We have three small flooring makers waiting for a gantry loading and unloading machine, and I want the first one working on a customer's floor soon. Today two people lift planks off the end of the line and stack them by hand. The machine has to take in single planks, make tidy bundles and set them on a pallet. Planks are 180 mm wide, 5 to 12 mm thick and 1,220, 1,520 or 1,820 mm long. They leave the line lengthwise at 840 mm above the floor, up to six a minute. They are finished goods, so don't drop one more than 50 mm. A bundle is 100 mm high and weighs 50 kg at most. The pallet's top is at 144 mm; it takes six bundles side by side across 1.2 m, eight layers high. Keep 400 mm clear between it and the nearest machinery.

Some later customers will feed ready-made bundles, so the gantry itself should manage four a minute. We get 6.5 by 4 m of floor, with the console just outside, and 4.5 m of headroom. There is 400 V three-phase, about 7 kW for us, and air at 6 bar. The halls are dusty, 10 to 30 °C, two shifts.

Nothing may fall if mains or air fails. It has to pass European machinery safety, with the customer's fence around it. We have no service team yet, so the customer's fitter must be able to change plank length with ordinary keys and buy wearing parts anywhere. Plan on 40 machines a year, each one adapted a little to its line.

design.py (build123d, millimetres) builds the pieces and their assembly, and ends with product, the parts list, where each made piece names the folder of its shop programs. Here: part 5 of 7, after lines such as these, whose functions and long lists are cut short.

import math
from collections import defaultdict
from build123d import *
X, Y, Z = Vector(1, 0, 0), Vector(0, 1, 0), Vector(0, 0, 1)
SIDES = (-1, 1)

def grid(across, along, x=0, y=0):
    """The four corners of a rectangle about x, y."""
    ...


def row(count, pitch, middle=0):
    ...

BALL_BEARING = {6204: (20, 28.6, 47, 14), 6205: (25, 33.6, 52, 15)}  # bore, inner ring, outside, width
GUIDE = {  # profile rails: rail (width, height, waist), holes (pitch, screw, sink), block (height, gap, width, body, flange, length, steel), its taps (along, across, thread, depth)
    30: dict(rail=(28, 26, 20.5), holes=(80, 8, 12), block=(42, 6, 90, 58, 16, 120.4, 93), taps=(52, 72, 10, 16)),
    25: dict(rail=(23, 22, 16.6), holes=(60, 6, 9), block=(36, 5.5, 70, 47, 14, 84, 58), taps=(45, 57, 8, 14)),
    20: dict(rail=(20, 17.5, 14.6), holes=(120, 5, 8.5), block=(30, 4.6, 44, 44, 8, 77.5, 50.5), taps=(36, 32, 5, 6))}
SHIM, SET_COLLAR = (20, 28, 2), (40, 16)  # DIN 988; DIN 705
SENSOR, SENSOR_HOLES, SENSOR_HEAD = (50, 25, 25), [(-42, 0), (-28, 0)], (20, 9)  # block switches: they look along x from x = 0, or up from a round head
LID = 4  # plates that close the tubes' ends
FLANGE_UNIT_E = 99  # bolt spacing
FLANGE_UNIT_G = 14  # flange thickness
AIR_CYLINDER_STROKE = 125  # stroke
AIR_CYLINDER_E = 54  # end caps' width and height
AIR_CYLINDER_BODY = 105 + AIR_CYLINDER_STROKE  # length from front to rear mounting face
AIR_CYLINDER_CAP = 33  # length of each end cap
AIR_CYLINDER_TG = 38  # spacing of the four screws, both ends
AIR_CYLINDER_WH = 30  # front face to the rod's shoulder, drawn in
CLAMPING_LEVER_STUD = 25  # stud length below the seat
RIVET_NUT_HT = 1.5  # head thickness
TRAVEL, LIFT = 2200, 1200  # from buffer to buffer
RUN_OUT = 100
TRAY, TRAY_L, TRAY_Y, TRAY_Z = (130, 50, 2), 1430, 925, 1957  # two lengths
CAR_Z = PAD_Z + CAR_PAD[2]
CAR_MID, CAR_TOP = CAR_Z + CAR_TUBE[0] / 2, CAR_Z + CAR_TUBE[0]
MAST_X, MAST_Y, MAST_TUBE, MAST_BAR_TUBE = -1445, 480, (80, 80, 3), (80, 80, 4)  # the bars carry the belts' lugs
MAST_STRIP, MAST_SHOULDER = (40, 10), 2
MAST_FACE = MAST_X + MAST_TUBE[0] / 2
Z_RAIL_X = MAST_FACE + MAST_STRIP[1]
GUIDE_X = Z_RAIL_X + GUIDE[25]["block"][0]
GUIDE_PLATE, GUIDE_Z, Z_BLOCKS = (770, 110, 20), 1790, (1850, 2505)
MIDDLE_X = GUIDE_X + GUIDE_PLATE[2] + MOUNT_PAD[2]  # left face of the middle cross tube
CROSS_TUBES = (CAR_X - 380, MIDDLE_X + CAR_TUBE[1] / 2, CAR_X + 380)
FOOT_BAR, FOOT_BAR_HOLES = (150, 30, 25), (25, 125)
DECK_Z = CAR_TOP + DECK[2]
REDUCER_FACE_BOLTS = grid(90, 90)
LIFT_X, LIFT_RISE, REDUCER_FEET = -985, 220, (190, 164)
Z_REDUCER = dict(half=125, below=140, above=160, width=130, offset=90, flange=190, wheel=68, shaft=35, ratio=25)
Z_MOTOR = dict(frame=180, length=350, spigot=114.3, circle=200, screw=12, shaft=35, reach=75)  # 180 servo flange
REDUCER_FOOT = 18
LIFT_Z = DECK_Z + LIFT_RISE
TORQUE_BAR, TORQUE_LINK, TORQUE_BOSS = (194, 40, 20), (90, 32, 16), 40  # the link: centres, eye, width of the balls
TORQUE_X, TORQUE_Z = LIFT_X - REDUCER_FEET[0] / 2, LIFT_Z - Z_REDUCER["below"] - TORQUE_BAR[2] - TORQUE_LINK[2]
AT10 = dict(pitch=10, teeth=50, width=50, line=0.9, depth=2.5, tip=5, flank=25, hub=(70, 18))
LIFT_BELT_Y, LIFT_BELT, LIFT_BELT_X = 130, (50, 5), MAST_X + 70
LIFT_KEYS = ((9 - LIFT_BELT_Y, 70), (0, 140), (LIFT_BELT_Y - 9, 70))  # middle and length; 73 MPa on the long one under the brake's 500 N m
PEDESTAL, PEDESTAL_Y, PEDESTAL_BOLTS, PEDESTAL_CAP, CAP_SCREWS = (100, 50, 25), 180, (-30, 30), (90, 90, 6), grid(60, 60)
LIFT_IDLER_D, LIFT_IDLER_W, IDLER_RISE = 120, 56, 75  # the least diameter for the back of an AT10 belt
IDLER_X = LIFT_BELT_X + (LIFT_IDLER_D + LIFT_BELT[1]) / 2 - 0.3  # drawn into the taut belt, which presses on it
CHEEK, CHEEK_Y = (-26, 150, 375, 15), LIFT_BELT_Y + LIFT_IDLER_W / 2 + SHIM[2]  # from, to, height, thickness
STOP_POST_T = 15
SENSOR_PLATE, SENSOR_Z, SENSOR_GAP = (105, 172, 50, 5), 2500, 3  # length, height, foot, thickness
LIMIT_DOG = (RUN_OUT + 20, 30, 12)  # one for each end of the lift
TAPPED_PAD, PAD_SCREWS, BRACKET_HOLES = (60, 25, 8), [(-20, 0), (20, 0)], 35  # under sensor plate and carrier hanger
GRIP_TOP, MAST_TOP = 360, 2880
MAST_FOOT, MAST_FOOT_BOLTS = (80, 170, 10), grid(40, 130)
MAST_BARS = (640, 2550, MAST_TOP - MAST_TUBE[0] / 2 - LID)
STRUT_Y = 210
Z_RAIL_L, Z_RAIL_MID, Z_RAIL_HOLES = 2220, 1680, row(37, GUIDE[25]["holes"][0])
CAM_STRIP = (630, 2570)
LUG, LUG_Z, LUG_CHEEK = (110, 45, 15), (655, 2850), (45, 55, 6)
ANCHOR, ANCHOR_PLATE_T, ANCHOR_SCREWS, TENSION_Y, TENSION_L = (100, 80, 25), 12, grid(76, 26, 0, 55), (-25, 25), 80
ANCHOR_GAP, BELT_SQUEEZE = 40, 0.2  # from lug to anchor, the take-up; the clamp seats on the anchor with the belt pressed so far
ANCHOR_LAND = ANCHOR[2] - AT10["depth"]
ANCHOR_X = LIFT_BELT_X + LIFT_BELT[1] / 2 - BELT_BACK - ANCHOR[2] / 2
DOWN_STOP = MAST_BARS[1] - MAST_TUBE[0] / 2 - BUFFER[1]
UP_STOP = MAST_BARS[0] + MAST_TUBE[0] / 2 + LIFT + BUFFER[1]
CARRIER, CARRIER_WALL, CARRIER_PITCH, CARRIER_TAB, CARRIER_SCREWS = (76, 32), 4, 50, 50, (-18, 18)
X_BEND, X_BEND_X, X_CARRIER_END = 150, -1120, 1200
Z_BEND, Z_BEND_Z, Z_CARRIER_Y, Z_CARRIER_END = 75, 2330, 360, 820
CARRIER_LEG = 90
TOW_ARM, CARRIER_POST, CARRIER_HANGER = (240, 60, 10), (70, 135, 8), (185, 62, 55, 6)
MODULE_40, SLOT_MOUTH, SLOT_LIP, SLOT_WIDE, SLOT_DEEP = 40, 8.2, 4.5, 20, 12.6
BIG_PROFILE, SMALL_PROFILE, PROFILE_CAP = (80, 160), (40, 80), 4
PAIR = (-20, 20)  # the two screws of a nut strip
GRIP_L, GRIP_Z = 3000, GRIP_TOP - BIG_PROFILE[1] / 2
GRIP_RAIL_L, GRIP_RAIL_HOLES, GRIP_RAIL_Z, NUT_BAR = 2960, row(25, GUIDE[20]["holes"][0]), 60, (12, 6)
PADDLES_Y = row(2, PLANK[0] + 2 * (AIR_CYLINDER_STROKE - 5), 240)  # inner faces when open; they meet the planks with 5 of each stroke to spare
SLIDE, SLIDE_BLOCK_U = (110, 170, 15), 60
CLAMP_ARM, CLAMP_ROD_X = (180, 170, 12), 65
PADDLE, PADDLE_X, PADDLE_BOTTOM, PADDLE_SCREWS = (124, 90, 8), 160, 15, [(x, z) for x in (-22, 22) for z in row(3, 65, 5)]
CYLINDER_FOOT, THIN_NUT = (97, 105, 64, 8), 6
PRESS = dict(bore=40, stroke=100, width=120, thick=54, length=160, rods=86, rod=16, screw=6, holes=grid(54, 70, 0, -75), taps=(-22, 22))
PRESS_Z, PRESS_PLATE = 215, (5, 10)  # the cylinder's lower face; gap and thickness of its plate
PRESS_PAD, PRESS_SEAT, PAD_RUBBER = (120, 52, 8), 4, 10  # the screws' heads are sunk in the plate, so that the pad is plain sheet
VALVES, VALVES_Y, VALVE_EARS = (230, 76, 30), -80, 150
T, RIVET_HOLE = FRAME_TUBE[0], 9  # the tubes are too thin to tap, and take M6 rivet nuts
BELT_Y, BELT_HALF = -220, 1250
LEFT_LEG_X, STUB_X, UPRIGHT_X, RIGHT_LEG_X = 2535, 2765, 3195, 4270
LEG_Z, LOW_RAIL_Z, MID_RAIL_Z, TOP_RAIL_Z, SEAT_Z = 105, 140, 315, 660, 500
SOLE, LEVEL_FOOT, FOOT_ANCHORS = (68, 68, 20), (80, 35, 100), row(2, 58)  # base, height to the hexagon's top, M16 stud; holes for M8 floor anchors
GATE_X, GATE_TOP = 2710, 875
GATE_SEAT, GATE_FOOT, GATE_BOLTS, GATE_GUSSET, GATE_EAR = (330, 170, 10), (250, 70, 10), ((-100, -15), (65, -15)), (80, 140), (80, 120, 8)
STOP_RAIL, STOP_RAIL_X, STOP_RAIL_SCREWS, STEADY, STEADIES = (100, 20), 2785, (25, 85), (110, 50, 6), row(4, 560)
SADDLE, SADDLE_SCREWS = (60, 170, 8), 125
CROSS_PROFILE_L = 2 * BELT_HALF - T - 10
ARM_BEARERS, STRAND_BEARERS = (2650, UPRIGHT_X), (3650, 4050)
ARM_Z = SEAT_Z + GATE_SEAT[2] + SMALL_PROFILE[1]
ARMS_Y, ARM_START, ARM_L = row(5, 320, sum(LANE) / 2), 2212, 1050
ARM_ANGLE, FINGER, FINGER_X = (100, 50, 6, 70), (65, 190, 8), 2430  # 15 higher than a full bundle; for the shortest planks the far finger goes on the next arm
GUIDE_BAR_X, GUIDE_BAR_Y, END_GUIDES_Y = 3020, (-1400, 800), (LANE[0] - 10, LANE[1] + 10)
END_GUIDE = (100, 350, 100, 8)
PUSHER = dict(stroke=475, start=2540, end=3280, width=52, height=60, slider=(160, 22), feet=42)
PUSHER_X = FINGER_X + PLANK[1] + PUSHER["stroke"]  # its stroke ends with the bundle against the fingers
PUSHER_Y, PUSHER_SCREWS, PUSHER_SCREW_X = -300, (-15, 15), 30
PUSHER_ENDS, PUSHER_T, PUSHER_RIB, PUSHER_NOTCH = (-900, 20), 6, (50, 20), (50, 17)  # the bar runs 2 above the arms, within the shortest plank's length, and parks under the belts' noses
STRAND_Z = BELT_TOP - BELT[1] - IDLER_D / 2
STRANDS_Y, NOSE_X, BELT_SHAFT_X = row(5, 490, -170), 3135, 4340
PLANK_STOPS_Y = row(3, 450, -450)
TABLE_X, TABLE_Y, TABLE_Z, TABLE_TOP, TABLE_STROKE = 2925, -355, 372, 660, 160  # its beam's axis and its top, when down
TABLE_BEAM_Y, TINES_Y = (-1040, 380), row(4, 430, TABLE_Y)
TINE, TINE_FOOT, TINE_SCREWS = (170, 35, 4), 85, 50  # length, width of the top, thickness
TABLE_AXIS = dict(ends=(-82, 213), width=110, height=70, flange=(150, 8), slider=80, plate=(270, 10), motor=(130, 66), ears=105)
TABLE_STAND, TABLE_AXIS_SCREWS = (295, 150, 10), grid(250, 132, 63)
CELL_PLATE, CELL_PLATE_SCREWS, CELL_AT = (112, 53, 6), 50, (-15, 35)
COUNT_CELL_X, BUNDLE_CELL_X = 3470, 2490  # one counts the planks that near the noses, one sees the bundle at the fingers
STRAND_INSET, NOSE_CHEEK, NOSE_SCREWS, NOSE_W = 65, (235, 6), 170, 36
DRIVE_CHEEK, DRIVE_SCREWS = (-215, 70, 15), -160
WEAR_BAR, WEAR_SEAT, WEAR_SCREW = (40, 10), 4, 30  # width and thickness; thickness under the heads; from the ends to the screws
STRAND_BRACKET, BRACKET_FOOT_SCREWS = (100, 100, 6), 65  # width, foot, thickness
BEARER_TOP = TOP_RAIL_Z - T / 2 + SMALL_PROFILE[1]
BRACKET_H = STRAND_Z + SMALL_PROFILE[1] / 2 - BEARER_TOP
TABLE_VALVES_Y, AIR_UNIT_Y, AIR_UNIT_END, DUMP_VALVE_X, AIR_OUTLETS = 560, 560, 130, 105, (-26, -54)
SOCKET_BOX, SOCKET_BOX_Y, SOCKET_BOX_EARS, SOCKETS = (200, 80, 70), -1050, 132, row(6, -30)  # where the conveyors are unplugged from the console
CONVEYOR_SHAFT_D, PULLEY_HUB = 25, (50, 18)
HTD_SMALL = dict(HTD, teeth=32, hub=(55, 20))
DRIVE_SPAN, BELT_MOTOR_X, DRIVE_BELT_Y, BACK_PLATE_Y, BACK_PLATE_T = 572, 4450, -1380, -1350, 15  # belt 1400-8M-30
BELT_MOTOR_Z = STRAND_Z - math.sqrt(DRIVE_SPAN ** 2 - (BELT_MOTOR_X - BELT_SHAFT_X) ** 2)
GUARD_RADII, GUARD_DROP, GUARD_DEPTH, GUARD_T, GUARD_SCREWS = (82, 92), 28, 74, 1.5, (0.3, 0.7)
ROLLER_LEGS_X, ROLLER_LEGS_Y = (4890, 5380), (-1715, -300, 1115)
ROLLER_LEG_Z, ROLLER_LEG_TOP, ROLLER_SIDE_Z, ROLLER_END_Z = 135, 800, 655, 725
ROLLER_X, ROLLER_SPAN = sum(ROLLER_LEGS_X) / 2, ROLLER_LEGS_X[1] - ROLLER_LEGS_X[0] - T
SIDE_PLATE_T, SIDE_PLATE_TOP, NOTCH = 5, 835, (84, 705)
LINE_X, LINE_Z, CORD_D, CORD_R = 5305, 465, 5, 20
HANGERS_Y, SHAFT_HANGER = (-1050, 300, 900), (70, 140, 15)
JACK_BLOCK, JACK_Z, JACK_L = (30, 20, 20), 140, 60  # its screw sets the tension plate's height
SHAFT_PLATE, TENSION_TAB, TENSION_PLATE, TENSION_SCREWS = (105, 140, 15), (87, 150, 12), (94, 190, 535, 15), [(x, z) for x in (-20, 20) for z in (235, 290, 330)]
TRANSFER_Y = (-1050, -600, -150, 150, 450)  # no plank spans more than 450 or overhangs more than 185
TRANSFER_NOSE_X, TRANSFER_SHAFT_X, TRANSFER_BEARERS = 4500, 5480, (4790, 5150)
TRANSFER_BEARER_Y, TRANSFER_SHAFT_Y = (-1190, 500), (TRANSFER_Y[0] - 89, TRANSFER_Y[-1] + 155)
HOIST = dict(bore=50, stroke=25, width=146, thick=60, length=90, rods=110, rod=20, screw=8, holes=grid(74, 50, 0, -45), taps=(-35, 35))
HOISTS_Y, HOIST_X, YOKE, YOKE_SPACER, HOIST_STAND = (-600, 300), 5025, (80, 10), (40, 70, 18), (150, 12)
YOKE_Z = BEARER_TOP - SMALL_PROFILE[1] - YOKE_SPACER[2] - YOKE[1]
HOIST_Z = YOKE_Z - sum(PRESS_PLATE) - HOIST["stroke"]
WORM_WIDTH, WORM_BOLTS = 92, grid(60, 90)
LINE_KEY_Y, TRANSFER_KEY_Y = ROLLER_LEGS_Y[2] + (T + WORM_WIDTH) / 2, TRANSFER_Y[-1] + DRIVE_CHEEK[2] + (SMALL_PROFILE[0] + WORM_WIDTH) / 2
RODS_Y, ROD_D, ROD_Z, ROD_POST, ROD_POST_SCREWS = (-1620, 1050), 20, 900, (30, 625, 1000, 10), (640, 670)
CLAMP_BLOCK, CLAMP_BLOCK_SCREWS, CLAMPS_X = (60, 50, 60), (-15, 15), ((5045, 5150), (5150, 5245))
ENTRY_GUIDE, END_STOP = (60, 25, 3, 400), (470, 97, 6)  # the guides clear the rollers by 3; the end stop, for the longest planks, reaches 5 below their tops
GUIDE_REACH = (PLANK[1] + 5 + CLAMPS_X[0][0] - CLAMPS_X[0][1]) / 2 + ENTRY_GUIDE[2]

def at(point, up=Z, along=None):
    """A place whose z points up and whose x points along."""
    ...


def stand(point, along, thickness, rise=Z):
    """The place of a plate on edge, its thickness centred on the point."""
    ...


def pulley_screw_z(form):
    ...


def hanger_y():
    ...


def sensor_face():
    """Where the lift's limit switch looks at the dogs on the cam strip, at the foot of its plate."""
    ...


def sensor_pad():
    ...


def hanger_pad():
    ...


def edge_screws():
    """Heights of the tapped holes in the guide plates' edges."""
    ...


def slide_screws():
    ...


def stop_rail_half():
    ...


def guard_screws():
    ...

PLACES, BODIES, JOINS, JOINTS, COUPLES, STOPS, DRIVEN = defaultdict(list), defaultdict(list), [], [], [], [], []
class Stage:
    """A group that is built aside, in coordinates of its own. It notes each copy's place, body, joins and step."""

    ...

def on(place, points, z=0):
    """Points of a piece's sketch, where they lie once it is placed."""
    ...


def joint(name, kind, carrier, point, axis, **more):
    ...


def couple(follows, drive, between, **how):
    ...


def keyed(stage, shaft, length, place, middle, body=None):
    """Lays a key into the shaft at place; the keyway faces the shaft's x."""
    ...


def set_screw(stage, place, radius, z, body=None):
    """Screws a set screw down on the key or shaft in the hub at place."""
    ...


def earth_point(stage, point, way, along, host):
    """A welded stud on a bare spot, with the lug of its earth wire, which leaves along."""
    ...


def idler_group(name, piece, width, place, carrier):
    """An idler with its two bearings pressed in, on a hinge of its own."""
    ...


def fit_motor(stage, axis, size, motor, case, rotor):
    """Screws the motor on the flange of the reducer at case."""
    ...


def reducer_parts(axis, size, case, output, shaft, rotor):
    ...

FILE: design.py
def build_mast(machine):
    ladder, half = Stage("ladder", "mast"), MAST_TUBE[0] / 2
    bars = [ladder.put("Mast bar", at((MAST_X, half - MAST_Y, MAST_BARS[1]), Y, -X))]
    struts = [ladder.put("Mast strut", Pos(MAST_X, side * STRUT_Y, MAST_BARS[1] + half), weld=bars) for side in SIDES]
    bars.append(ladder.put("Mast bar", at((MAST_X, half - MAST_Y, MAST_BARS[2]), Y, -X), weld=struts))
    uprights = [ladder.put("Mast upright", Pos(MAST_X, side * MAST_Y, GRIP_TOP + MAST_FOOT[2]), side * Y, weld=bars) for side in SIDES]
    bars.append(ladder.put("Mast bar", at((MAST_X, half - MAST_Y, MAST_BARS[0]), Y, -X), X, weld=uprights))
    for side, upright in zip(SIDES, uprights):
        y = side * MAST_Y
        ladder.put("Mast lid", Pos(MAST_X, y, MAST_TOP - LID), weld=[upright])
        ladder.put("Mast foot", Pos(MAST_X, y, GRIP_TOP), -Z, weld=[upright])
        ladder.put("Mast rail strip", at((MAST_FACE, y, Z_RAIL_MID), X, Z), X, weld=[upright])
        for z, bar, rise in zip(LUG_Z, (bars[2], bars[1]), (Z, -Z)):
            lug = ladder.put("Anchor lug", at((MAST_FACE, side * LIFT_BELT_Y, z), Z, -Y), X, weld=[bar])
            for end in SIDES:
                ladder.put("Lug cheek", stand(Vector(MAST_FACE, side * LIFT_BELT_Y + end * (LUG[0] + LUG_CHEEK[2]) / 2, z + LUG[2] / 2) + rise * 8, X, LUG_CHEEK[2]), X, weld=[bar, lug])
    cam = ladder.put("Cam strip", at((MAST_X - half, -MAST_Y, sum(CAM_STRIP) / 2), -X, Z), -X, weld=uprights[:1])
    for z in (SENSOR_Z - RUN_OUT + LIMIT_DOG[0] / 2, SENSOR_Z - LIFT + RUN_OUT - LIMIT_DOG[0] / 2):
        ladder.put("Limit dog", at((MAST_X - half - MAST_STRIP[1], -MAST_Y, z), -X, Z), -X, weld=[cam])
    ladder.put("Carrier post", stand((MAST_X, Z_CARRIER_Y + (CARRIER[1] + CARRIER_POST[2]) / 2, MAST_BARS[0] + half), X, CARRIER_POST[2]), X, weld=bars[2:])
    mast = Stage("mast", "mast")
    mast.take(ladder)
    for side in SIDES:
        y = side * MAST_Y
        mast.put("Lift rail", at((Z_RAIL_X, y, Z_RAIL_MID), X, Z), X)
        mast.screws(6, 20, [(Z_RAIL_X + GUIDE[25]["rail"][1] - GUIDE[25]["holes"][2], y, Z_RAIL_MID + z) for z in Z_RAIL_HOLES], X)
        mast.unit([("Lift block", at((Z_RAIL_X, y, z), X, Z), "carriage") for z in Z_BLOCKS], Z, 1100)
        for seat, rise in ((LUG_Z[0], Z), (LUG_Z[1] + LUG[2], -Z)):
            heads = [Vector(ANCHOR_X, side * LIFT_BELT_Y + y, seat) for y in TENSION_Y]
            mast.screws(12, TENSION_L, heads, -rise, "Bolt")
            mast.fit("Nut M12", [p + rise * LUG[2] for p in heads], rise, 90, along=Y)
            anchor = at(Vector(ANCHOR_X - ANCHOR[2] / 2, side * LIFT_BELT_Y, seat) + rise * (LUG[2] + ANCHOR_GAP), X, rise.cross(X))
            mast.put("Belt anchor", anchor, rise, 40)
            mast.put("Belt clamp", anchor * Pos(0, 0, ANCHOR_LAND), X)
            mast.screws(8, 30, on(anchor, ANCHOR_SCREWS, ANCHOR_LAND + ANCHOR_PLATE_T), X)
    machine.take(mast, [-12 * X, 2500 * Z])
    along, across = GUIDE[25]["taps"][:2]
    for side in SIDES:
        machine.screws(8, 30, [(GUIDE_X + GUIDE_PLATE[2], y, z) for middle in Z_BLOCKS for y, z in grid(across, along, side * MAST_Y, middle)], X, body="carriage")
        edge = side * (MAST_Y - GUIDE_PLATE[1] / 2 - STOP_POST_T / 2)
        post = Stage(f"stop post {side}", "carriage")
        post.put("Stop post", stand((MAST_X, edge, UP_STOP), X, STOP_POST_T))
        down, up = post.put("Buffer", Pos(MAST_X, edge, DOWN_STOP), Z, 30), post.put("Buffer", at((MAST_X, edge, UP_STOP), -Z), -Z, 30)
        machine.take(post, [-side * 60 * Y, -700 * Z, 300 * X])
        machine.screws(8, 30, [(GUIDE_X + GUIDE_PLATE[2] / 2, edge - side * STOP_POST_T / 2, z) for z in edge_screws()[:3]], -side * Y, body="carriage")
    limit, foot = Stage("lift limit", "carriage"), Pos(sensor_face())
    limit.put("Sensor plate", foot)
    seat = foot * at((0, 0, SENSOR_Z - sensor_face().Z), Y, X)
    limit.put("Proximity switch", seat, Y)
    limit.screws(5, 30, on(seat, SENSOR_HOLES, SENSOR[2]), Y, "Button screw")
    machine.take(limit)
    machine.screws(6, 12, on(sensor_pad(), PAD_SCREWS, TAPPED_PAD[2] + SENSOR_PLATE[3]), body="carriage")
    joint("lift", "slide", "carriage", (Z_RAIL_X, 0, CAR_MID), Z, moves="mast", range=[0, LIFT])
    STOPS.extend([{"joint": "lift", "at": 0, "between": [bars[0], down]}, {"joint": "lift", "at": LIFT, "between": [bars[2], up]}])


def build_lift_drive(machine):
    drive, place = Stage("lift drive", "carriage"), at((LIFT_X, 0, LIFT_Z), Y, Z)
    shaft, bore = drive.put("Lift shaft", place, body="lift shaft"), Z_REDUCER["shaft"]
    for middle, length in LIFT_KEYS:
        keyed(drive, bore, length, place, middle, "lift shaft")
    case = at((LIFT_X, 0, LIFT_Z), -Y)
    drive.unit(reducer_parts("Lift", Z_REDUCER, case, place, "lift shaft", "lift rotor"), Y, 320)
    under = TORQUE_Z + TORQUE_LINK[2]
    drive.put("Torque bar", at((TORQUE_X, 0, under), Z, Y), -Z)
    drive.screws(12, 35, [(TORQUE_X, y, under + TORQUE_BAR[2] + REDUCER_FOOT) for y in row(2, REDUCER_FEET[1])])
    drive.put("Torque link", at((TORQUE_X, 0, TORQUE_Z), Z, -X), -Z)
    drive.screws(12, 35, [(TORQUE_X, 0, TORQUE_Z)], -Z)
    for side in SIDES:
        wheel = at((LIFT_X, side * LIFT_BELT_Y, LIFT_Z), -side * Y, Z)
        drive.put("Lift pulley", wheel, side * Y, 150, "lift shaft")
        set_screw(drive, wheel, bore / 2 + 3, pulley_screw_z(AT10), "lift shaft")
        seat = stand((LIFT_X, side * (PEDESTAL_Y + PEDESTAL[2] / 2), LIFT_Z), -side * X, PEDESTAL[2])
        support = Stage(f"pedestal {side}", "carriage", seat)
        support.put("Pedestal", Location())
        rings = support.unit([(f"Shaft bearing {ring} ring", Pos(0, 0, PEDESTAL[2] - BALL_BEARING[6205][3]), body) for ring, body in (("outer", None), ("inner", "lift shaft"))], Z, 30)
        JOINS.append([rings[1], shaft, "press"])
        support.put("Pedestal cap", Pos(0, 0, PEDESTAL[2]))
        support.screws(8, 20, [(x, y, PEDESTAL[2] + PEDESTAL_CAP[2]) for x, y in CAP_SCREWS])
        drive.take(support, side * Y, 60)
    machine.take(drive)
    machine.screws(12, 35, [(TORQUE_X - TORQUE_LINK[0], 0, under)], body="carriage")
    machine.screws(10, 35, [(LIFT_X + x, s * (PEDESTAL_Y + PEDESTAL[2] / 2), CAR_TOP) for x in PEDESTAL_BOLTS for s in SIDES], -Z, body="carriage", travel=[-45 * Z, 95 * X, -400 * Z])
    machine.body = "carriage"
    fit_motor(machine, "Lift", Z_REDUCER, Z_MOTOR, case, "lift rotor")
    joint("lift shaft", "hinge", "carriage", place.position, Y)
    head = Stage("idler head", "carriage")
    for level in SIDES:
        z, axle = LIFT_Z + level * IDLER_RISE, Stage(f"idler axle {level}", "carriage")
        axle.put("Idler axle", at((IDLER_X, 0, z), Y))
        for side in SIDES:
            name = f"lift idler {2 + level + (side > 0)}"
            group, _ = idler_group(name, "Lift idler", LIFT_IDLER_W, at((IDLER_X, side * LIFT_BELT_Y - LIFT_IDLER_W / 2, z), Y), "carriage")
            axle.take(group, side * Y, 80)
            axle.fit("Shim ring", [(IDLER_X, side * (CHEEK_Y - SHIM[2]), z)], side * Y)
        if level < 0:
            head.put("Idler cheek", stand((MIDDLE_X, CHEEK_Y + CHEEK[3] / 2, DECK_Z), X, CHEEK[3]))
        head.take(axle, -Y, 50)
    head.put("Idler cheek", stand((MIDDLE_X, -CHEEK_Y - CHEEK[3] / 2, DECK_Z), X, CHEEK[3]), -Y)
    for side in SIDES:
        head.screws(10, 30, [(IDLER_X, side * (CHEEK_Y + CHEEK[3]), LIFT_Z + s * IDLER_RISE) for s in SIDES], side * Y)
    machine.take(head, [40 * X, 600 * Z])
    for side in SIDES:
        machine.screws(10, 35, [(MIDDLE_X + x, side * (CHEEK_Y + CHEEK[3]), DECK_Z + FOOT_BAR[1] / 2) for x in FOOT_BAR_HOLES], side * Y)
    machine.body = "frame"


def fit_belts_and_carriers(machine):
    for side in SIDES:
        run, bight = machine.unit([("Lift belt run", Pos(LIFT_BELT_X, side * LIFT_BELT_Y), "mast"), ("Lift belt bight", at((LIFT_X, side * LIFT_BELT_Y, LIFT_Z), -Y), "carriage")], "wound")
        for number in (1, 3) if side < 0 else (4,):
            couple(f"lift idler {number}", "lift", [f"Lift idler-{number}", run], friction=True)
        if side < 0:
            couple("lift shaft", "lift idler 1", ["Lift pulley-1", "Lift idler-1"], belt=bight, crossed=True)
        else:
            couple("lift idler 2", "lift shaft", ["Lift idler-2", "Lift pulley-2"], belt=bight, crossed=True)
    couple("lift rotor", "lift shaft", ["Lift reducer input-1", "Lift reducer output-1"], ratio=Z_REDUCER["ratio"], unit=True)
    bend = Pos(X_BEND_X, TRAY_Y, TRAY_Z + TRAY[2] + CARRIER[1] / 2 + X_BEND)
    machine.unit([("Travel carrier run", bend, None), ("Travel carrier bend", bend, "carriage")], "wound")
    fixed = [Vector(X_CARRIER_END + CARRIER_TAB / 2, TRAY_Y + y, TRAY_Z) for y in CARRIER_SCREWS]
    machine.screws(6, 16, [p + Z * (TRAY[2] + CARRIER_WALL) for p in fixed], kind="Button screw")
    machine.fit("Nut M6", fixed, -Z)
    machine.screws(6, 12, on(bend, [(CARRIER_LEG + CARRIER_TAB / 2, y) for y in CARRIER_SCREWS], X_BEND + CARRIER[1] / 2 - CARRIER_WALL), -Z, "Button screw", body="carriage")
    bend, hanger = at((MAST_X, Z_CARRIER_Y - Z_BEND, Z_BEND_Z), -Y, -Z), Pos(CROSS_TUBES[0], hanger_y(), CAR_Z - TAPPED_PAD[2])
    machine.put("Carrier hanger", hanger, -Z, 200, "carriage")
    machine.screws(6, 12, on(hanger_pad(), PAD_SCREWS, TAPPED_PAD[2] + CARRIER_HANGER[3]), -Z, body="carriage")
    machine.unit([("Lift carrier run", bend, "mast"), ("Lift carrier bend", bend, "carriage")], "wound")
    reach = Z_BEND + CARRIER[1] / 2 - CARRIER_WALL
    machine.screws(6, 10, on(bend, [(CARRIER_LEG + CARRIER_TAB / 2, y) for y in CARRIER_SCREWS], reach), Y, "Button screw", body="carriage")
    machine.screws(6, 12, on(bend, [(Z_BEND_Z - Z_CARRIER_END + CARRIER_TAB / 2, y) for y in CARRIER_SCREWS], -reach), -Y, "Button screw", body="mast")


class Profile(Stage):
    """A length of slotted profile, into which the nuts are slid before it is put in place."""

    def __init__(self, stage, piece, place, length, way=Z, travel=100):
        super().__init__(f"{piece.lower()} {len(PLACES[piece]) + 1}", stage.body, stage.place)
        self.bar, self.axis, self.nuts = self.put(piece, place), Plane(place).z_dir, []
        self.step(self.nuts, self.axis, length + 50)
        stage.take(self, way, travel)

    def nut(self, piece, point, way, stage):
        """The point lies on the profile's face over the slot, in the coordinates of stage."""
        seat = self.place.inverse() * stage.place * at(Vector(point) - way * SLOT_LIP, way, self.axis)
        self.nuts.append(self.copy(piece, seat))

    def screw(self, stage, points, way, thickness, pairs=True, kind="Button screw"):
        """Screws a piece of that thickness to the slots: a nut strip with two screws at each point, or a nut with one."""
        for point in points:
            self.nut("Nut strip" if pairs else "Slot nut", point, way, stage)
        length = max(n for n in (12, 16, 18, 20, 22, 25, 40) if n <= thickness + SLOT_DEEP - 0.5)
        stage.screws(8, length, [Vector(p) + way * thickness + self.axis * u for p in points for u in (PAIR if pairs else [0])], way, kind)


def build_clamp(gripper, beam, name, side, y):
    """side is the way that it opens along y."""
    out, face = side * Y, Vector(MAST_FACE, y - side * CLAMP_ARM[2], GRIP_Z)
    seat = face - out * (THIN_NUT + AIR_CYLINDER_WH + AIR_CYLINDER_STROKE)
    gripper.put("Cylinder foot", at(seat, X, out), X)
    beam.screw(gripper, [seat - out * 60 + Z * z for z in PAIR], X, CYLINDER_FOOT[3])
    barrel = at(seat + X * CLAMP_ROD_X, out, -side * X)
    cylinder, rod = gripper.unit([("Clamp cylinder", barrel, None), ("Clamp rod", barrel * Pos(0, 0, AIR_CYLINDER_STROKE), name)], [-out * 200, X * 100])
    gripper.screws(6, 20, on(barrel, grid(AIR_CYLINDER_TG, AIR_CYLINDER_TG), CYLINDER_FOOT[3]), out)
    ports = [seat + X * CLAMP_ROD_X - out * u for u in (AIR_CYLINDER_CAP / 2, AIR_CYLINDER_BODY - AIR_CYLINDER_CAP / 2)]
    gripper.fit("Flow control", [p + Z * AIR_CYLINDER_E / 2 for p in ports], along=-out)
    gripper.fit("Rod nut", [face + X * CLAMP_ROD_X - out * THIN_NUT], out, 40, name)
    gripper.unit([("Clamp block", at(face + out * SLIDE_BLOCK_U + Z * z, X, Y), name) for z in (-GRIP_RAIL_Z, GRIP_RAIL_Z)], out, GRIP_L / 2 - side * y + 50)
    slide, base = Stage(f"{name} slide", name), at(face + X * GUIDE[20]["block"][0], X, out)
    carrier = slide.put("Clamp slide", base)
    slide.put("Clamp arm", stand(face + out * CLAMP_ARM[2] / 2, X, CLAMP_ARM[2]), X, weld=[carrier])
    paddle = at(face + out * CLAMP_ARM[2] + X * PADDLE_X, Z, -side * X)
    jaw = Stage(f"{name} paddle", name, paddle)
    jaw.put("Paddle lip", Pos(0, 0, PADDLE_BOTTOM - GRIP_Z), -Z, weld=[jaw.put("Paddle", Location())])
    slide.take(jaw, out, 150)
    slide.screws(8, 16, [paddle.position + X * x + Z * z + out * PADDLE[2] for x, z in PADDLE_SCREWS], out)
    press, pad = at((MAST_FACE + PADDLE_X, face.Y, PRESS_Z), -Z, side * X), name.replace("clamp", "press")
    unit = Stage(f"{pad} unit", name, press)
    body, rods = unit.unit([("Press cylinder", Location(), None), ("Press rods", Location(), pad)])
    reach = sum(PRESS_PLATE) + PRESS["stroke"]
    shoe = unit.put("Press plate", Pos(0, 0, reach), body=pad)
    unit.screws(6, 12, [(x, PRESS["thick"] / 2, reach + PRESS_SEAT) for x in PRESS["taps"]], kind="Button screw", body=pad)
    unit.put("Press pad", Pos(0, 0, reach + PRESS_PAD[2]), body=pad, glue=[shoe])
    slide.take(unit, -out, 100)
    slide.screws(6, 65, [(press * Pos(x, PRESS["thick"], z)).position for x, z in PRESS["holes"]], -out)
    gripper.take(slide, [out * 30, X * 200])
    gripper.screws(5, 20, on(base, slide_screws(), SLIDE[2]), X, body=name)
    gripper.fit("Rod nut", [face + X * CLAMP_ROD_X + out * CLAMP_ARM[2]], out, 20, name)
    joint(name, "slide", "mast", barrel.position, -out, range=[0, AIR_CYLINDER_STROKE])
    joint(pad, "slide", name, press.position, Z, range=[0, PRESS["stroke"]])
    DRIVEN.extend([{"joint": name, "by": [cylinder, rod], "rated": 525, "peak": 630, "speed": 300}, {"joint": pad, "by": [body, rods], "rated": 470, "peak": 565, "speed": 300}])


def build_gripper(machine):
    gripper = Stage("gripper", "mast")
    beam = Profile(gripper, "Gripper beam", at((MAST_X, -GRIP_L / 2, GRIP_Z), Y, -X), GRIP_L)
    for z in (GRIP_Z - GRIP_RAIL_Z, GRIP_Z + GRIP_RAIL_Z):
        beam.nuts.append(beam.copy("Nut bar", at((MAST_FACE - SLOT_LIP, 0, z), -X, Y)))
        gripper.put("Clamp rail", at((MAST_FACE, 0, z), X, Y), X)
        gripper.screws(5, 20, [(MAST_FACE + GUIDE[20]["rail"][1] - GUIDE[20]["holes"][2], y, z) for y in GRIP_RAIL_HOLES], X)
    for name, side, y in zip(("near clamp", "far clamp"), SIDES, PADDLES_Y):
        build_clamp(gripper, beam, name, side, y)
        gripper.put("Beam cap", at((MAST_X, side * GRIP_L / 2, GRIP_Z), side * Y, X), side * Y, 30, press=[beam.bar])
    valves = Vector(MAST_X - MODULE_40 / 2, VALVES_Y, GRIP_TOP)
    gripper.put("Valve terminal", at(valves, Z, Y))
    beam.screw(gripper, [valves + Y * s * VALVE_EARS for s in SIDES], Z, 6)
    machine.take(gripper, [-3 * Z, 700 * X, -3500 * Y])
    machine.body = "mast"
    beam.screw(machine, [p for side in SIDES for p in on(Pos(MAST_X, side * MAST_Y, GRIP_TOP), MAST_FOOT_BOLTS)], Z, MAST_FOOT[2], False, "Screw")
    machine.body = "frame"


def fit_feet(stage, points, z):
    stage.fit("Lock nut", [(x, y, z - SOLE[2]) for x, y in points], -Z)
    stage.unit([("Levelling foot", Pos(x, y), None) for x, y in points], -Z, 100)


def fit_flange_unit(stage, place, shaft_body):
    """An oval flanged bearing unit with its two screws, on the face at place."""
    way = Plane(place).z_dir
    names = stage.unit([("Flange unit housing", place, None), ("Flange unit outer ring", place, None), ("Flange unit inner ring", place, shaft_body)], way, 50)
    stage.screws(14, 30, on(place, [(s * FLANGE_UNIT_E / 2, 0) for s in SIDES], FLANGE_UNIT_G), way)
    return names


def fit_rivet_nuts(stage, points, way, host):
    """Returns the points on their heads."""
    for point in points:
        stage.put("Rivet nut", at(point, way), way, 20, crimp=[host])
    return [Vector(point) + way * RIVET_NUT_HT for point in points]


def build_belt_frame():
    frame, sides = Stage("belt frame"), []
    for side in SIDES:
        y, inward = BELT_Y + side * BELT_HALF, -side * Y
        short = frame.put("Short leg", Pos(LEFT_LEG_X, y, LEG_Z), -inward)
        rails = [frame.put("Side rail", at((LEFT_LEG_X + T / 2, y, z), X), -inward, weld=[short]) for z in (LOW_RAIL_Z, MID_RAIL_Z)]
        upright = frame.put("Frame upright", Pos(UPRIGHT_X, y, MID_RAIL_Z + T / 2), weld=rails[1:])
        stub = frame.put("Gate stub", Pos(STUB_X, y, MID_RAIL_Z + T / 2), weld=rails[1:])
        top = frame.put("Top rail", at((UPRIGHT_X + T / 2, y, TOP_RAIL_Z), X), weld=[upright])
        long = frame.put("Long leg", Pos(RIGHT_LEG_X, y, LEG_Z), X, weld=[*rails, top])
        for x, member in ((UPRIGHT_X, upright), (RIGHT_LEG_X, long)):
            frame.put("Frame lid", Pos(x, y, TOP_RAIL_Z + T / 2 - LID), weld=[member])
        for x, member in ((LEFT_LEG_X, short), (RIGHT_LEG_X, long)):
            frame.put("Leg sole", Pos(x, y, LEG_Z - SOLE[2]), -Z, weld=[member])
        frame.put("Gate seat", stand((GATE_X, y, SEAT_Z + GATE_SEAT[2] / 2), X, GATE_SEAT[2], inward), weld=[short, stub])
        for x in STRAND_BEARERS:
            frame.put("Saddle", at(Vector(x, y, TOP_RAIL_Z - T / 2 - SADDLE[2]) - inward * (T / 2 - 10), Z, -side * X), inward, 200, weld=[top])
        frame.put("Saddle", at(Vector(UPRIGHT_X, y, ARM_Z - SMALL_PROFILE[1] - SADDLE[2]) + inward * T / 2, Z, -side * X), inward, weld=[upright])
        sides.append([(LEFT_LEG_X, LOW_RAIL_Z, short), (STUB_X, MID_RAIL_Z, rails[1]), (RIGHT_LEG_X, LOW_RAIL_Z, long), (RIGHT_LEG_X, MID_RAIL_Z, long)])
    cross = [frame.put("Frame cross tube", at((x, BELT_Y - BELT_HALF + T / 2, z), Y), -Z, 400, weld=[near, far]) for (x, z, near), (_, _, far) in list(zip(*sides))[::-1]]
    frame.put("Drive back plate", at((BELT_MOTOR_X, BACK_PLATE_Y + BACK_PLATE_T, BELT_MOTOR_Z), -Y), X, weld=cross[:2])
    frame.put("Table stand", at((STUB_X + T / 2, TABLE_Y, TABLE_Z), X, Z), X, weld=cross[2:3])
    return frame


def build_gate(conveyor):
    gate, frame, seat = Stage("gate"), Stage("gate frame"), SEAT_Z + GATE_SEAT[2]
    bar = frame.put("Frame cross tube", at((GATE_X, BELT_Y - BELT_HALF + T / 2, GATE_TOP - T / 2), Y, Z))
    for side in SIDES:
        y = BELT_Y + side * BELT_HALF
        post = frame.put("Gate post", Pos(GATE_X, y, seat + GATE_FOOT[2]), side * Y, weld=[bar])
        frame.put("Frame lid", Pos(GATE_X, y, GATE_TOP - LID), weld=[post])
        foot = frame.put("Gate foot", stand((GATE_X, y, seat + GATE_FOOT[2] / 2), X, GATE_FOOT[2], -side * Y), -Z, weld=[post])
        frame.put("Gate gusset", stand((GATE_X + T / 2, y - side * 20, seat + GATE_FOOT[2]), X, 8), X, weld=[post, foot])
        frame.put("Gate ear", stand((GATE_X + T / 2, BELT_Y + side * (stop_rail_half() + GATE_EAR[2] / 2), GATE_TOP), X, GATE_EAR[2], -Z), X, weld=[post])
    for y in STEADIES:
        frame.put("Rail steady", Pos(GATE_X, BELT_Y + y, GATE_TOP), weld=[bar])
    gate.take(frame)
    rail = Stage("stop rail")
    rail.put("Stop rail", stand((STOP_RAIL_X, BELT_Y, GATE_TOP), Y, STOP_RAIL[1], -Z))
    for y in PLANK_STOPS_Y:
        rail.put("Plank stop", stand((STOP_RAIL_X + STOP_RAIL[1] / 2, y, GATE_TOP), X, STOP_RAIL[1], -Z), X)
        rail.screws(8, 35, [(STOP_RAIL_X - STOP_RAIL[1] / 2, y, GATE_TOP - z) for z in STOP_RAIL_SCREWS], -X)
    gate.take(rail, X, 100)
    for side in SIDES:
        gate.screws(10, 30, [(STOP_RAIL_X, BELT_Y + side * (stop_rail_half() + GATE_EAR[2]), GATE_TOP - z) for z in STOP_RAIL_SCREWS], side * Y)
    gate.screws(6, 16, [(STOP_RAIL_X, BELT_Y + y, GATE_TOP + STEADY[2]) for y in STEADIES])
    conveyor.take(gate, travel=400)
    conveyor.screws(10, 20, [(GATE_X + x, BELT_Y + side * (BELT_HALF - y), seat + GATE_FOOT[2]) for side in SIDES for x, y in GATE_BOLTS])


def fit_bearer(conveyor, x, top, inset, thickness):
    """A cross profile, screwed from below to the seats at its ends."""
    bearer = Profile(conveyor, "Cross profile", at((x, BELT_Y - CROSS_PROFILE_L / 2, top - SMALL_PROFILE[1] / 2), Y, -X), CROSS_PROFILE_L, travel=300)
    bearer.screw(conveyor, [(x, BELT_Y + s * (BELT_HALF - inset), top - SMALL_PROFILE[1]) for s in SIDES], -Z, thickness)
    return bearer


def fit_photocell(stage, profile, point):
    """On the side of a profile that lies along x; the point is at that side's mid height."""
    holder = at(point, Y, -X)
    cell = holder * at((*CELL_AT, CELL_PLATE[2]), Z, Y)
    stage.put("Cell plate", holder, Y, 50)
    profile.screw(stage, on(holder, [(CELL_PLATE_SCREWS, MODULE_40 / 2)]), Y, CELL_PLATE[2])
    stage.put("Photocell", cell, Y, 40)
    stage.screws(5, 30, on(cell, SENSOR_HOLES, SENSOR[2]), Y, "Button screw")


def build_table(conveyor):
    """The sinking table on which the planks are stacked."""
    table, seat = Stage("table", "table"), at((STUB_X + T / 2 + TABLE_STAND[2], TABLE_Y, TABLE_Z), X, Z)
    parts = table.unit([("Table axis", seat, "frame"), ("Table slider", seat, None)])
    beam = Profile(table, "Table beam", at((TABLE_X, TABLE_BEAM_Y[0], TABLE_Z), Y, -X), TABLE_BEAM_Y[1] - TABLE_BEAM_Y[0], X)
    beam.screw(table, [(TABLE_X - SMALL_PROFILE[0] / 2, y, z) for y, z in grid(2 * TABLE_AXIS["ears"], MODULE_40, TABLE_Y, TABLE_Z)], -X, TABLE_AXIS["plate"][1])
    top = TABLE_Z + SMALL_PROFILE[1] / 2
    for y in TINES_Y:
        table.put("Table tine", Pos(TABLE_X, y, top))
        beam.screw(table, [(TABLE_X, y + TINE_SCREWS, top)], Z, TINE[2])
    conveyor.take(table, [20 * X, 800 * Z])
    conveyor.screws(6, 16, on(seat, TABLE_AXIS_SCREWS, TABLE_AXIS["flange"][1]), X)
    joint("table", "slide", "frame", seat.position + X * TABLE_AXIS["height"] / 2, Z, range=[0, TABLE_STROKE])
    DRIVEN.append({"joint": "table", "by": parts, "rated": 800, "peak": 1000, "speed": 100, "brake": True})

def build_stacker(conveyor):
    bearers = [fit_bearer(conveyor, ARM_BEARERS[0], ARM_Z, SADDLE_SCREWS - T / 2, GATE_SEAT[2]), fit_bearer(conveyor, ARM_BEARERS[1], ARM_Z, SADDLE_SCREWS + T / 2, SADDLE[2])]
    low, middle = ARM_Z + SMALL_PROFILE[1] - BRACKET_H, ARM_Z + SMALL_PROFILE[1] / 2
    bar = Profile(conveyor, "Guide bar", at((GUIDE_BAR_X, GUIDE_BAR_Y[0], low - SMALL_PROFILE[0] / 2), Y, Z), GUIDE_BAR_Y[1] - GUIDE_BAR_Y[0], travel=300)
    for side, end, y in zip(SIDES, GUIDE_BAR_Y, END_GUIDES_Y):
        conveyor.put("Profile cap", at((GUIDE_BAR_X, end, low - SMALL_PROFILE[0] / 2), side * Y, Z), side * Y, 20, press=[bar.bar])
        conveyor.put("End guide", at((GUIDE_BAR_X, y, low), Z, -side * X))
        bar.screw(conveyor, [(GUIDE_BAR_X + x, y + side * BRACKET_FOOT_SCREWS, low) for x in PAIR], Z, END_GUIDE[3])
    build_table(conveyor)
    for k, y in enumerate(ARMS_Y):
        arm, face = Profile(conveyor, "Stacking arm", at((ARM_START, y, middle), X), ARM_L), y - SMALL_PROFILE[0] / 2
        conveyor.put("Profile cap", at((ARM_START, y, middle), -X), -X, 30, press=[arm.bar])
        for x, bearer in zip(ARM_BEARERS, bearers):
            conveyor.put("Arm angle", at((x, face, ARM_Z), -X, -Y))
            bearer.screw(conveyor, [(x, face - BRACKET_FOOT_SCREWS, ARM_Z)], Z, ARM_ANGLE[2])
            arm.screw(conveyor, [(x, face, ARM_Z + MODULE_40 / 2)], -Y, ARM_ANGLE[2])
        if k == 2:
            fit_photocell(conveyor, arm, (BUNDLE_CELL_X, y + SMALL_PROFILE[0] / 2, middle))
        if k in (1, 4):
            x = GUIDE_BAR_X + MODULE_40 / 2
            conveyor.put("Strand bracket", Pos(x, face, low), travel=200)
            bar.screw(conveyor, [(x, face - BRACKET_FOOT_SCREWS, low)], Z, STRAND_BRACKET[2])
            arm.screw(conveyor, [(x, face, middle + z) for z in PAIR], -Y, STRAND_BRACKET[2])
            conveyor.put("Stop finger", at((FINGER_X, face, ARM_Z + 5), -Y), travel=200)
            arm.screw(conveyor, [(FINGER_X - FINGER[0] / 2, face, middle + PAIR[1])], -Y, FINGER[2])
    seat, top = Pos(0, PUSHER_Y, ARM_Z), ARM_Z + PUSHER["height"] + PUSHER["slider"][1]
    parts = conveyor.unit([("Pusher cylinder", seat, None), ("Pusher slider", seat, "pusher")])
    for x, bearer in zip(ARM_BEARERS, bearers):
        bearer.screw(conveyor, [(x, PUSHER_Y + s * PUSHER["feet"], ARM_Z) for s in SIDES], Z, 6, False)
    blade = Stage("pusher bar", "pusher", Pos(PUSHER_X, PUSHER_Y, top))
    blade.put("Pusher rib", Location(), X, weld=[blade.put("Pusher bar", Location())])
    conveyor.take(blade, travel=150)
    conveyor.screws(8, 20, [(PUSHER_X + PUSHER_SCREW_X, PUSHER_Y + y, top + PUSHER_T) for y in PUSHER_SCREWS], body="pusher")
    joint("pusher", "slide", "frame", (PUSHER_X, PUSHER_Y, top), -X, range=[0, PUSHER["stroke"]])
    DRIVEN.append({"joint": "pusher", "by": parts, "rated": 400, "peak": 480, "speed": 500})


def build_strand(stage, name, pieces, y, nose, shaft, bearers, cheek):
    """A rail with its nose pulley, brackets and drive cheek, screwed on the bearers. Returns the nose pulley."""
    strand, half, start = Stage(f"{name} strand", stage.body), SMALL_PROFILE[0] / 2, Vector(nose + STRAND_INSET, y, STRAND_Z)
    rail = Profile(strand, pieces[0], at(start, X), shaft - nose - 2 * STRAND_INSET)
    top, length = start + Z * SMALL_PROFILE[1] / 2, shaft - nose - 2 * STRAND_INSET
    strand.put(pieces[1], Pos(top))
    rail.screw(strand, [top + X * x for x in (WEAR_SCREW, length - WEAR_SCREW)], Z, WEAR_SEAT, False)
    head = Stage(f"{name} head", stage.body)
    group, wheel = idler_group(name, "Nose pulley", NOSE_W, at((nose, y - NOSE_W / 2, STRAND_Z), Y), stage.body)
    head.take(group)
    head.put("Nose axle", at((nose, y - half, STRAND_Z), Y), Y, 60)
    for side in SIDES:
        head.fit("Shim ring", [(nose, y + side * NOSE_W / 2, STRAND_Z)], side * Y)
        head.put("Nose cheek", at((nose, y + side * half, STRAND_Z), side * Y), side * Y)
        head.screws(8, 20, [(nose, y + side * (half + NOSE_CHEEK[1]), STRAND_Z)], side * Y, "Button screw")
    strand.take(head, -X)
    for side in SIDES:
        rail.screw(strand, [(nose + NOSE_SCREWS, y + side * half, STRAND_Z + z) for z in PAIR], side * Y, NOSE_CHEEK[1])
    for x in bearers:
        strand.put("Strand bracket", Pos(x, y - half, BEARER_TOP), -Y)
        rail.screw(strand, [(x, y - half, STRAND_Z + z) for z in PAIR], -Y, STRAND_BRACKET[2])
    if name == "nose 2":
        fit_photocell(strand, rail, (COUNT_CELL_X, y + half, STRAND_Z))
    side = 1 if cheek == "Motor cheek" else -1
    strand.put(cheek, at((shaft, y + side * half, STRAND_Z), side * Y), side * Y)
    rail.screw(strand, [(shaft + DRIVE_SCREWS, y + side * half, STRAND_Z + z) for z in PAIR], side * Y, DRIVE_CHEEK[2])
    if side < 0:
        fit_flange_unit(strand, at((shaft, y - half - DRIVE_CHEEK[2], STRAND_Z), -Y), pieces[3])
    stage.take(strand, travel=200)
    for x, bearer in bearers.items():
        bearer.screw(stage, [(x, y - half - BRACKET_FOOT_SCREWS, BEARER_TOP)], Z, STRAND_BRACKET[2])
    return wheel


def fit_strand_drive(stage, pieces, noses, stations, nose, shaft, hubs):
    """Hangs a pulley in each strand's belt and pushes the shaft through them all."""
    body, place = pieces[3], at((shaft, 0, STRAND_Z), Y, -Z)
    seats = [at((shaft, y, STRAND_Z), hub * Y, Z) for y, hub in zip(stations, hubs)]
    for (name, wheel), y, seat in zip(noses.items(), stations, seats):
        pulley = stage.put("Drive pulley", seat, travel=150, body=body)
        couple(name, body, [wheel, pulley], belt=stage.put(pieces[2], at((nose, y, STRAND_Z), Y), "wound"))
    stage.put(body.capitalize(), place, Y, 2500, body)
    for seat in seats:
        set_screw(stage, seat, CONVEYOR_SHAFT_D / 2, (NOSE_W + PULLEY_HUB[1]) / 2, body)
    joint(body, "hinge", stage.body, place.position, Y)
    return place


def build_belt_conveyor():
    conveyor = Stage("belt conveyor")
    conveyor.take(build_belt_frame())
    earth_point(conveyor, (LEFT_LEG_X, BELT_Y - BELT_HALF + T / 2, 230), Y, X, "Short leg-1")
    fit_feet(conveyor, [(x, BELT_Y + s * BELT_HALF) for x in (LEFT_LEG_X, RIGHT_LEG_X) for s in SIDES], LEG_Z)
    build_stacker(conveyor)
    build_gate(conveyor)
    bearers = {x: fit_bearer(conveyor, x, BEARER_TOP, SADDLE_SCREWS - T / 2 + 10, SADDLE[2]) for x in STRAND_BEARERS}
    valves, air = Vector(STRAND_BEARERS[0] + SMALL_PROFILE[0] / 2, TABLE_VALVES_Y, BEARER_TOP - 1.5 * MODULE_40), Vector(STRAND_BEARERS[1], AIR_UNIT_Y, BEARER_TOP)
    conveyor.put("Valve terminal", at(valves, X, Y), [20 * X, 300 * Z])
    bearers[STRAND_BEARERS[0]].screw(conveyor, [valves + Y * s * VALVE_EARS for s in SIDES], X, 6)
    conveyor.put("Air unit", at(air, Z, -Y), travel=300)
    bearers[air.X].screw(conveyor, [air], Z, 6)
    sockets = Vector(air.X + SMALL_PROFILE[0] / 2, SOCKET_BOX_Y, valves.Z)
    conveyor.put("Socket box", at(sockets, X, Y), [20 * X, 300 * Z])
    bearers[air.X].screw(conveyor, [sockets + Y * s * SOCKET_BOX_EARS for s in SIDES], X, 6)
    pieces = ("Strand rail", "Wear strip", "Conveyor belt", "belt shaft")
    noses = {f"nose {k + 1}": build_strand(conveyor, f"nose {k + 1}", pieces, y, NOSE_X, BELT_SHAFT_X, bearers, "Runner cheek") for k, y in enumerate(STRANDS_Y)}
    back, guard = BACK_PLATE_Y + BACK_PLATE_T, Stage("guard", place=at((BELT_MOTOR_X, BACK_PLATE_Y, BELT_MOTOR_Z), -Y))
    web = guard.put("Guard web", Location())
    for x, y in guard_screws():
        guard.put("Guard post", Pos(x, y, GUARD_T), weld=[web])
    guard.put("Guard rim", Location(), weld=[web])
    conveyor.take(guard, X, 300)
    conveyor.screws(6, 25, on(guard.place, guard_screws(), -BACK_PLATE_T), Y)
    fit_flange_unit(conveyor, at((BELT_SHAFT_X, back, STRAND_Z), Y), "belt shaft")
    fit_strand_drive(conveyor, pieces, noses, STRANDS_Y, NOSE_X, BELT_SHAFT_X, [1] * 5)
    motor = at((BELT_MOTOR_X, back, BELT_MOTOR_Z), -Y)
    parts = conveyor.unit([("Belt motor case", motor, None), ("Belt motor output", motor * Rot(Z=90), "belts")], [100 * Y, 300 * X])
    conveyor.screws(8, 30, on(motor, REDUCER_FACE_BOLTS, BACK_PLATE_T), -Y, "Button screw", washers=True)
    wheels = []
    for body, wheel in (("belt shaft", at((BELT_SHAFT_X, DRIVE_BELT_Y, STRAND_Z), -Y, -Z)), ("belts", at((BELT_MOTOR_X, DRIVE_BELT_Y, BELT_MOTOR_Z), -Y, Z))):
        keyed(conveyor, CONVEYOR_SHAFT_D, 40, wheel, 12, body)
        wheels.append(conveyor.put("Conveyor timing pulley", wheel, -Y, 200, body))
        set_screw(conveyor, wheel, CONVEYOR_SHAFT_D / 2 + 3, pulley_screw_z(HTD_SMALL), body)
    belt = conveyor.put("Drive belt", at((BELT_MOTOR_X, DRIVE_BELT_Y, BELT_MOTOR_Z), Y, Vector(BELT_SHAFT_X - BELT_MOTOR_X, 0, STRAND_Z - BELT_MOTOR_Z).normalized()), "wound")
    conveyor.put("Guard face", guard.place * Pos(0, 0, GUARD_DEPTH), X, 300)
    conveyor.fit("Guard screw", on(guard.place, guard_screws(), GUARD_DEPTH + GUARD_T), -Y)
    joint("belts", "hinge", "frame", motor.position, -Y)
    COUPLES.insert(0, {"follows": "belt shaft", "drive": "belts", "between": wheels, "belt": belt})
    DRIVEN.append({"joint": "belts", "by": parts, "rated": 95, "peak": 170, "speed": 420})
    return conveyor


def build_roller_frame():
    frame, members = Stage("roller frame"), []
    first, middle, last = ROLLER_LEGS_Y
    low = ROLLER_LEG_Z + T / 2
    for side, x in zip(SIDES, ROLLER_LEGS_X):
        beam = frame.put("Left roller beam" if side < 0 else "Right roller beam", at((x, first + T / 2, ROLLER_SIDE_Z), Y, Z), side * X)
        legs = [frame.put("Middle leg" if y == middle else "Roller leg", Pos(x, y, ROLLER_LEG_Z), side * X, weld=[beam]) for y in ROLLER_LEGS_Y]
        rails = [frame.put("Roller low rail", at((x, y + T / 2, low), Y), side * X, weld=legs[k:k + 2]) for k, y in enumerate((first, middle))]
        for y, leg in zip(ROLLER_LEGS_Y, legs):
            frame.put("Leg sole", Pos(x, y, ROLLER_LEG_Z - SOLE[2]), -Z, weld=[leg])
            if y != middle:
                frame.put("Frame lid", Pos(x, y, ROLLER_LEG_TOP - LID), weld=[leg])
        frame.put("Roller side plate", stand((x - side * (T + SIDE_PLATE_T) / 2, 0, 0), Y, SIDE_PLATE_T), travel=250, weld=[beam])
        members.append(legs + rails)
    cross = [frame.put("Roller cross tube", at((ROLLER_X - ROLLER_SPAN / 2, y, low), X), -Z, weld=pair) for y, pair in zip((*ROLLER_LEGS_Y, *HOISTS_Y), zip(*members))]
    for y, k in ((first, 0), (last, 2)):
        frame.put("Roller end tube", at((ROLLER_X - ROLLER_SPAN / 2, y, ROLLER_END_Z), X), travel=150, weld=[members[0][k], members[1][k]])
    for y, member in zip(HOISTS_Y, cross[3:]):
        frame.put("Cylinder stand", at((HOIST_X, y - 15, HOIST_Z), -Y), travel=600, weld=[member])
    frame.put("Tension tab", at((LINE_X, first - T / 2 + TENSION_TAB[2], 0), -Y), -Y, weld=[cross[0], members[1][0]])
    frame.put("Shaft plate", at((LINE_X, middle - 10, LINE_Z), -Y), -X, weld=[members[1][1]])
    frame.put("Shaft plate", at((LINE_X, last + T / 2, LINE_Z), -Y), Y, weld=[members[1][2]])
    for y in HANGERS_Y:
        frame.put("Shaft hanger", at((LINE_X, y - 10, LINE_Z), -Y), -Z, weld=[beam])
    frame.put("Jack block", Pos(LINE_X, first - T / 2, JACK_Z), -Y, weld=cross[:1])
    return frame


def fit_worm_motor(stage, shaft, face, toward, side, body):
    """Slides the gear motor on the keyed end of the shaft, up to the point face; its motor points toward, and side is the way round that it goes on."""
    output, case = at(face, Y, Plane(shaft).x_dir), at(Vector(face) + Y * WORM_WIDTH * (side < 0), side * Y, toward)
    keyed(stage, CONVEYOR_SHAFT_D, 40, output, WORM_WIDTH / 2, body)
    parts = stage.unit([("Worm motor case", case, None), ("Worm motor output", output, body)], Y, 150)
    stage.screws(8, 100, on(case, WORM_BOLTS, WORM_WIDTH * (side > 0)), Y)
    set_screw(stage, output * Rot(Z=180), CONVEYOR_SHAFT_D / 2, WORM_WIDTH + 11, body)
    DRIVEN.append({"joint": body, "by": parts, "rated": 30, "peak": 55, "speed": 840})


def build_transfer(conveyor):
    """Five short strands that two cylinders lift between the rollers."""
    cylinders = []
    for y in HOISTS_Y:
        seat = Pos(HOIST_X, y - 15, HOIST_Z)
        cylinders.append(conveyor.unit([("Transfer cylinder", seat, None), ("Transfer rods", seat, "transfer")], travel=450))
        conveyor.screws(8, 70, [(seat * Pos(x, HOIST["thick"], z)).position for x, z in HOIST["holes"]], Y)
    conveyor.body = "transfer"
    stations = [y - 15 + HOIST["thick"] / 2 for y in HOISTS_Y]
    for y in stations:
        conveyor.put("Yoke", Pos(HOIST_X, y, YOKE_Z), -X, 500)
        conveyor.screws(8, 20, [(HOIST_X + x, y, YOKE_Z + YOKE[1]) for x in HOIST["taps"]])
        conveyor.fit("Yoke spacer", [(x, y, YOKE_Z + YOKE[1]) for x in TRANSFER_BEARERS], travel=300, along=Y)
    bearers = {}
    for x in TRANSFER_BEARERS:
        bearers[x] = Profile(conveyor, "Transfer bearer", at((x, TRANSFER_BEARER_Y[0], BEARER_TOP - SMALL_PROFILE[1] / 2), Y, -X), TRANSFER_BEARER_Y[1] - TRANSFER_BEARER_Y[0], travel=300)
        bearers[x].screw(conveyor, [(x, y, BEARER_TOP - SMALL_PROFILE[1]) for y in stations], -Z, YOKE[1] + YOKE_SPACER[2])
    pieces = ("Transfer rail", "Transfer wear strip", "Transfer belt", "transfer shaft")
    noses = {f"transfer nose {k + 1}": build_strand(conveyor, f"transfer nose {k + 1}", pieces, y, TRANSFER_NOSE_X, TRANSFER_SHAFT_X, bearers, "Motor cheek" if y == TRANSFER_Y[-1] else "Bearing cheek") for k, y in enumerate(TRANSFER_Y)}
    shaft = fit_strand_drive(conveyor, pieces, noses, TRANSFER_Y, TRANSFER_NOSE_X, TRANSFER_SHAFT_X, (1, 1, 1, 1, -1))
    fit_worm_motor(conveyor, shaft, (TRANSFER_SHAFT_X, TRANSFER_KEY_Y - WORM_WIDTH / 2, STRAND_Z), -Z, -1, "transfer shaft")
    collar = at((TRANSFER_SHAFT_X, TRANSFER_SHAFT_Y[0] + 2, STRAND_Z), Y, Z)
    conveyor.put("Set collar", collar, -Y, 40, "transfer shaft")
    set_screw(conveyor, collar, CONVEYOR_SHAFT_D / 2, SET_COLLAR[1] / 2, "transfer shaft")
    conveyor.body = "frame"
    joint("transfer", "slide", "frame", (HOIST_X, HOISTS_Y[0], HOIST_Z), Z, range=[-HOIST["stroke"], 0])
    DRIVEN.append({"joint": "transfer", "by": cylinders[0], "rated": 1960, "peak": 2350, "speed": 100})


def build_guide_rod(conveyor, end):
    """A cross rod with two red clamps: they carry the entry guides (end 0) or the end stop (end 1)."""
    rod, y = Stage(f"guide rod {end}"), RODS_Y[end]
    rod.put("Cross rod", at((ROLLER_X, y, ROD_Z), X))
    for side, x in zip(SIDES, CLAMPS_X[end]):
        rod.put("Guide clamp", Pos(x, y, ROD_Z), side * X, 450)
        lever = Pos(x, y, ROD_Z + ROD_D / 2 + CLAMPING_LEVER_STUD) * Rot(Z=-20 + 110 * end)
        rod.unit([("Lever stud", lever, None), ("Clamping lever", lever, None)], Z, 40)
        if end == 0:
            under = Vector(x, y, ROD_Z - CLAMP_BLOCK[2] / 2)
            rod.put("Entry guide", at(under + X * side * GUIDE_REACH + Y * (ENTRY_GUIDE[3] / 2 - 60), -side * Y, -side * X), -Z)
            rod.screws(6, 12, [under + Y * u - Z * ENTRY_GUIDE[2] for u in CLAMP_BLOCK_SCREWS], -Z, "Button screw")
    if end:
        rod.put("End stop", at((ROLLER_X, y - CLAMP_BLOCK[1] / 2, ROD_Z), -Y), -Y)
        rod.screws(6, 16, [(x + u, y - CLAMP_BLOCK[1] / 2 - END_STOP[2], ROD_Z + 17) for x in CLAMPS_X[1] for u in CLAMP_BLOCK_SCREWS], -Y)
    faces = [x + side * (T / 2 + RIVET_NUT_HT) for side, x in zip(SIDES, ROLLER_LEGS_X)]
    for side, x, beam in zip(SIDES, faces, ("Left roller beam-1", "Right roller beam-1")):
        nuts = fit_rivet_nuts(conveyor, [(x - side * RIVET_NUT_HT, y, z) for z in ROD_POST_SCREWS], side * X, beam)
        conveyor.put("Short rod post" if end else "Rod post", at((x, y, 0), side * X, Z), side * X)
        conveyor.screws(6, 25, [p + side * X * ROD_POST[3] for p in nuts], side * X)
    conveyor.take(rod, travel=200)
    for side, x in zip(SIDES, faces):
        conveyor.screws(8, 25, [(x + side * ROD_POST[3], y, ROD_Z)], side * X)
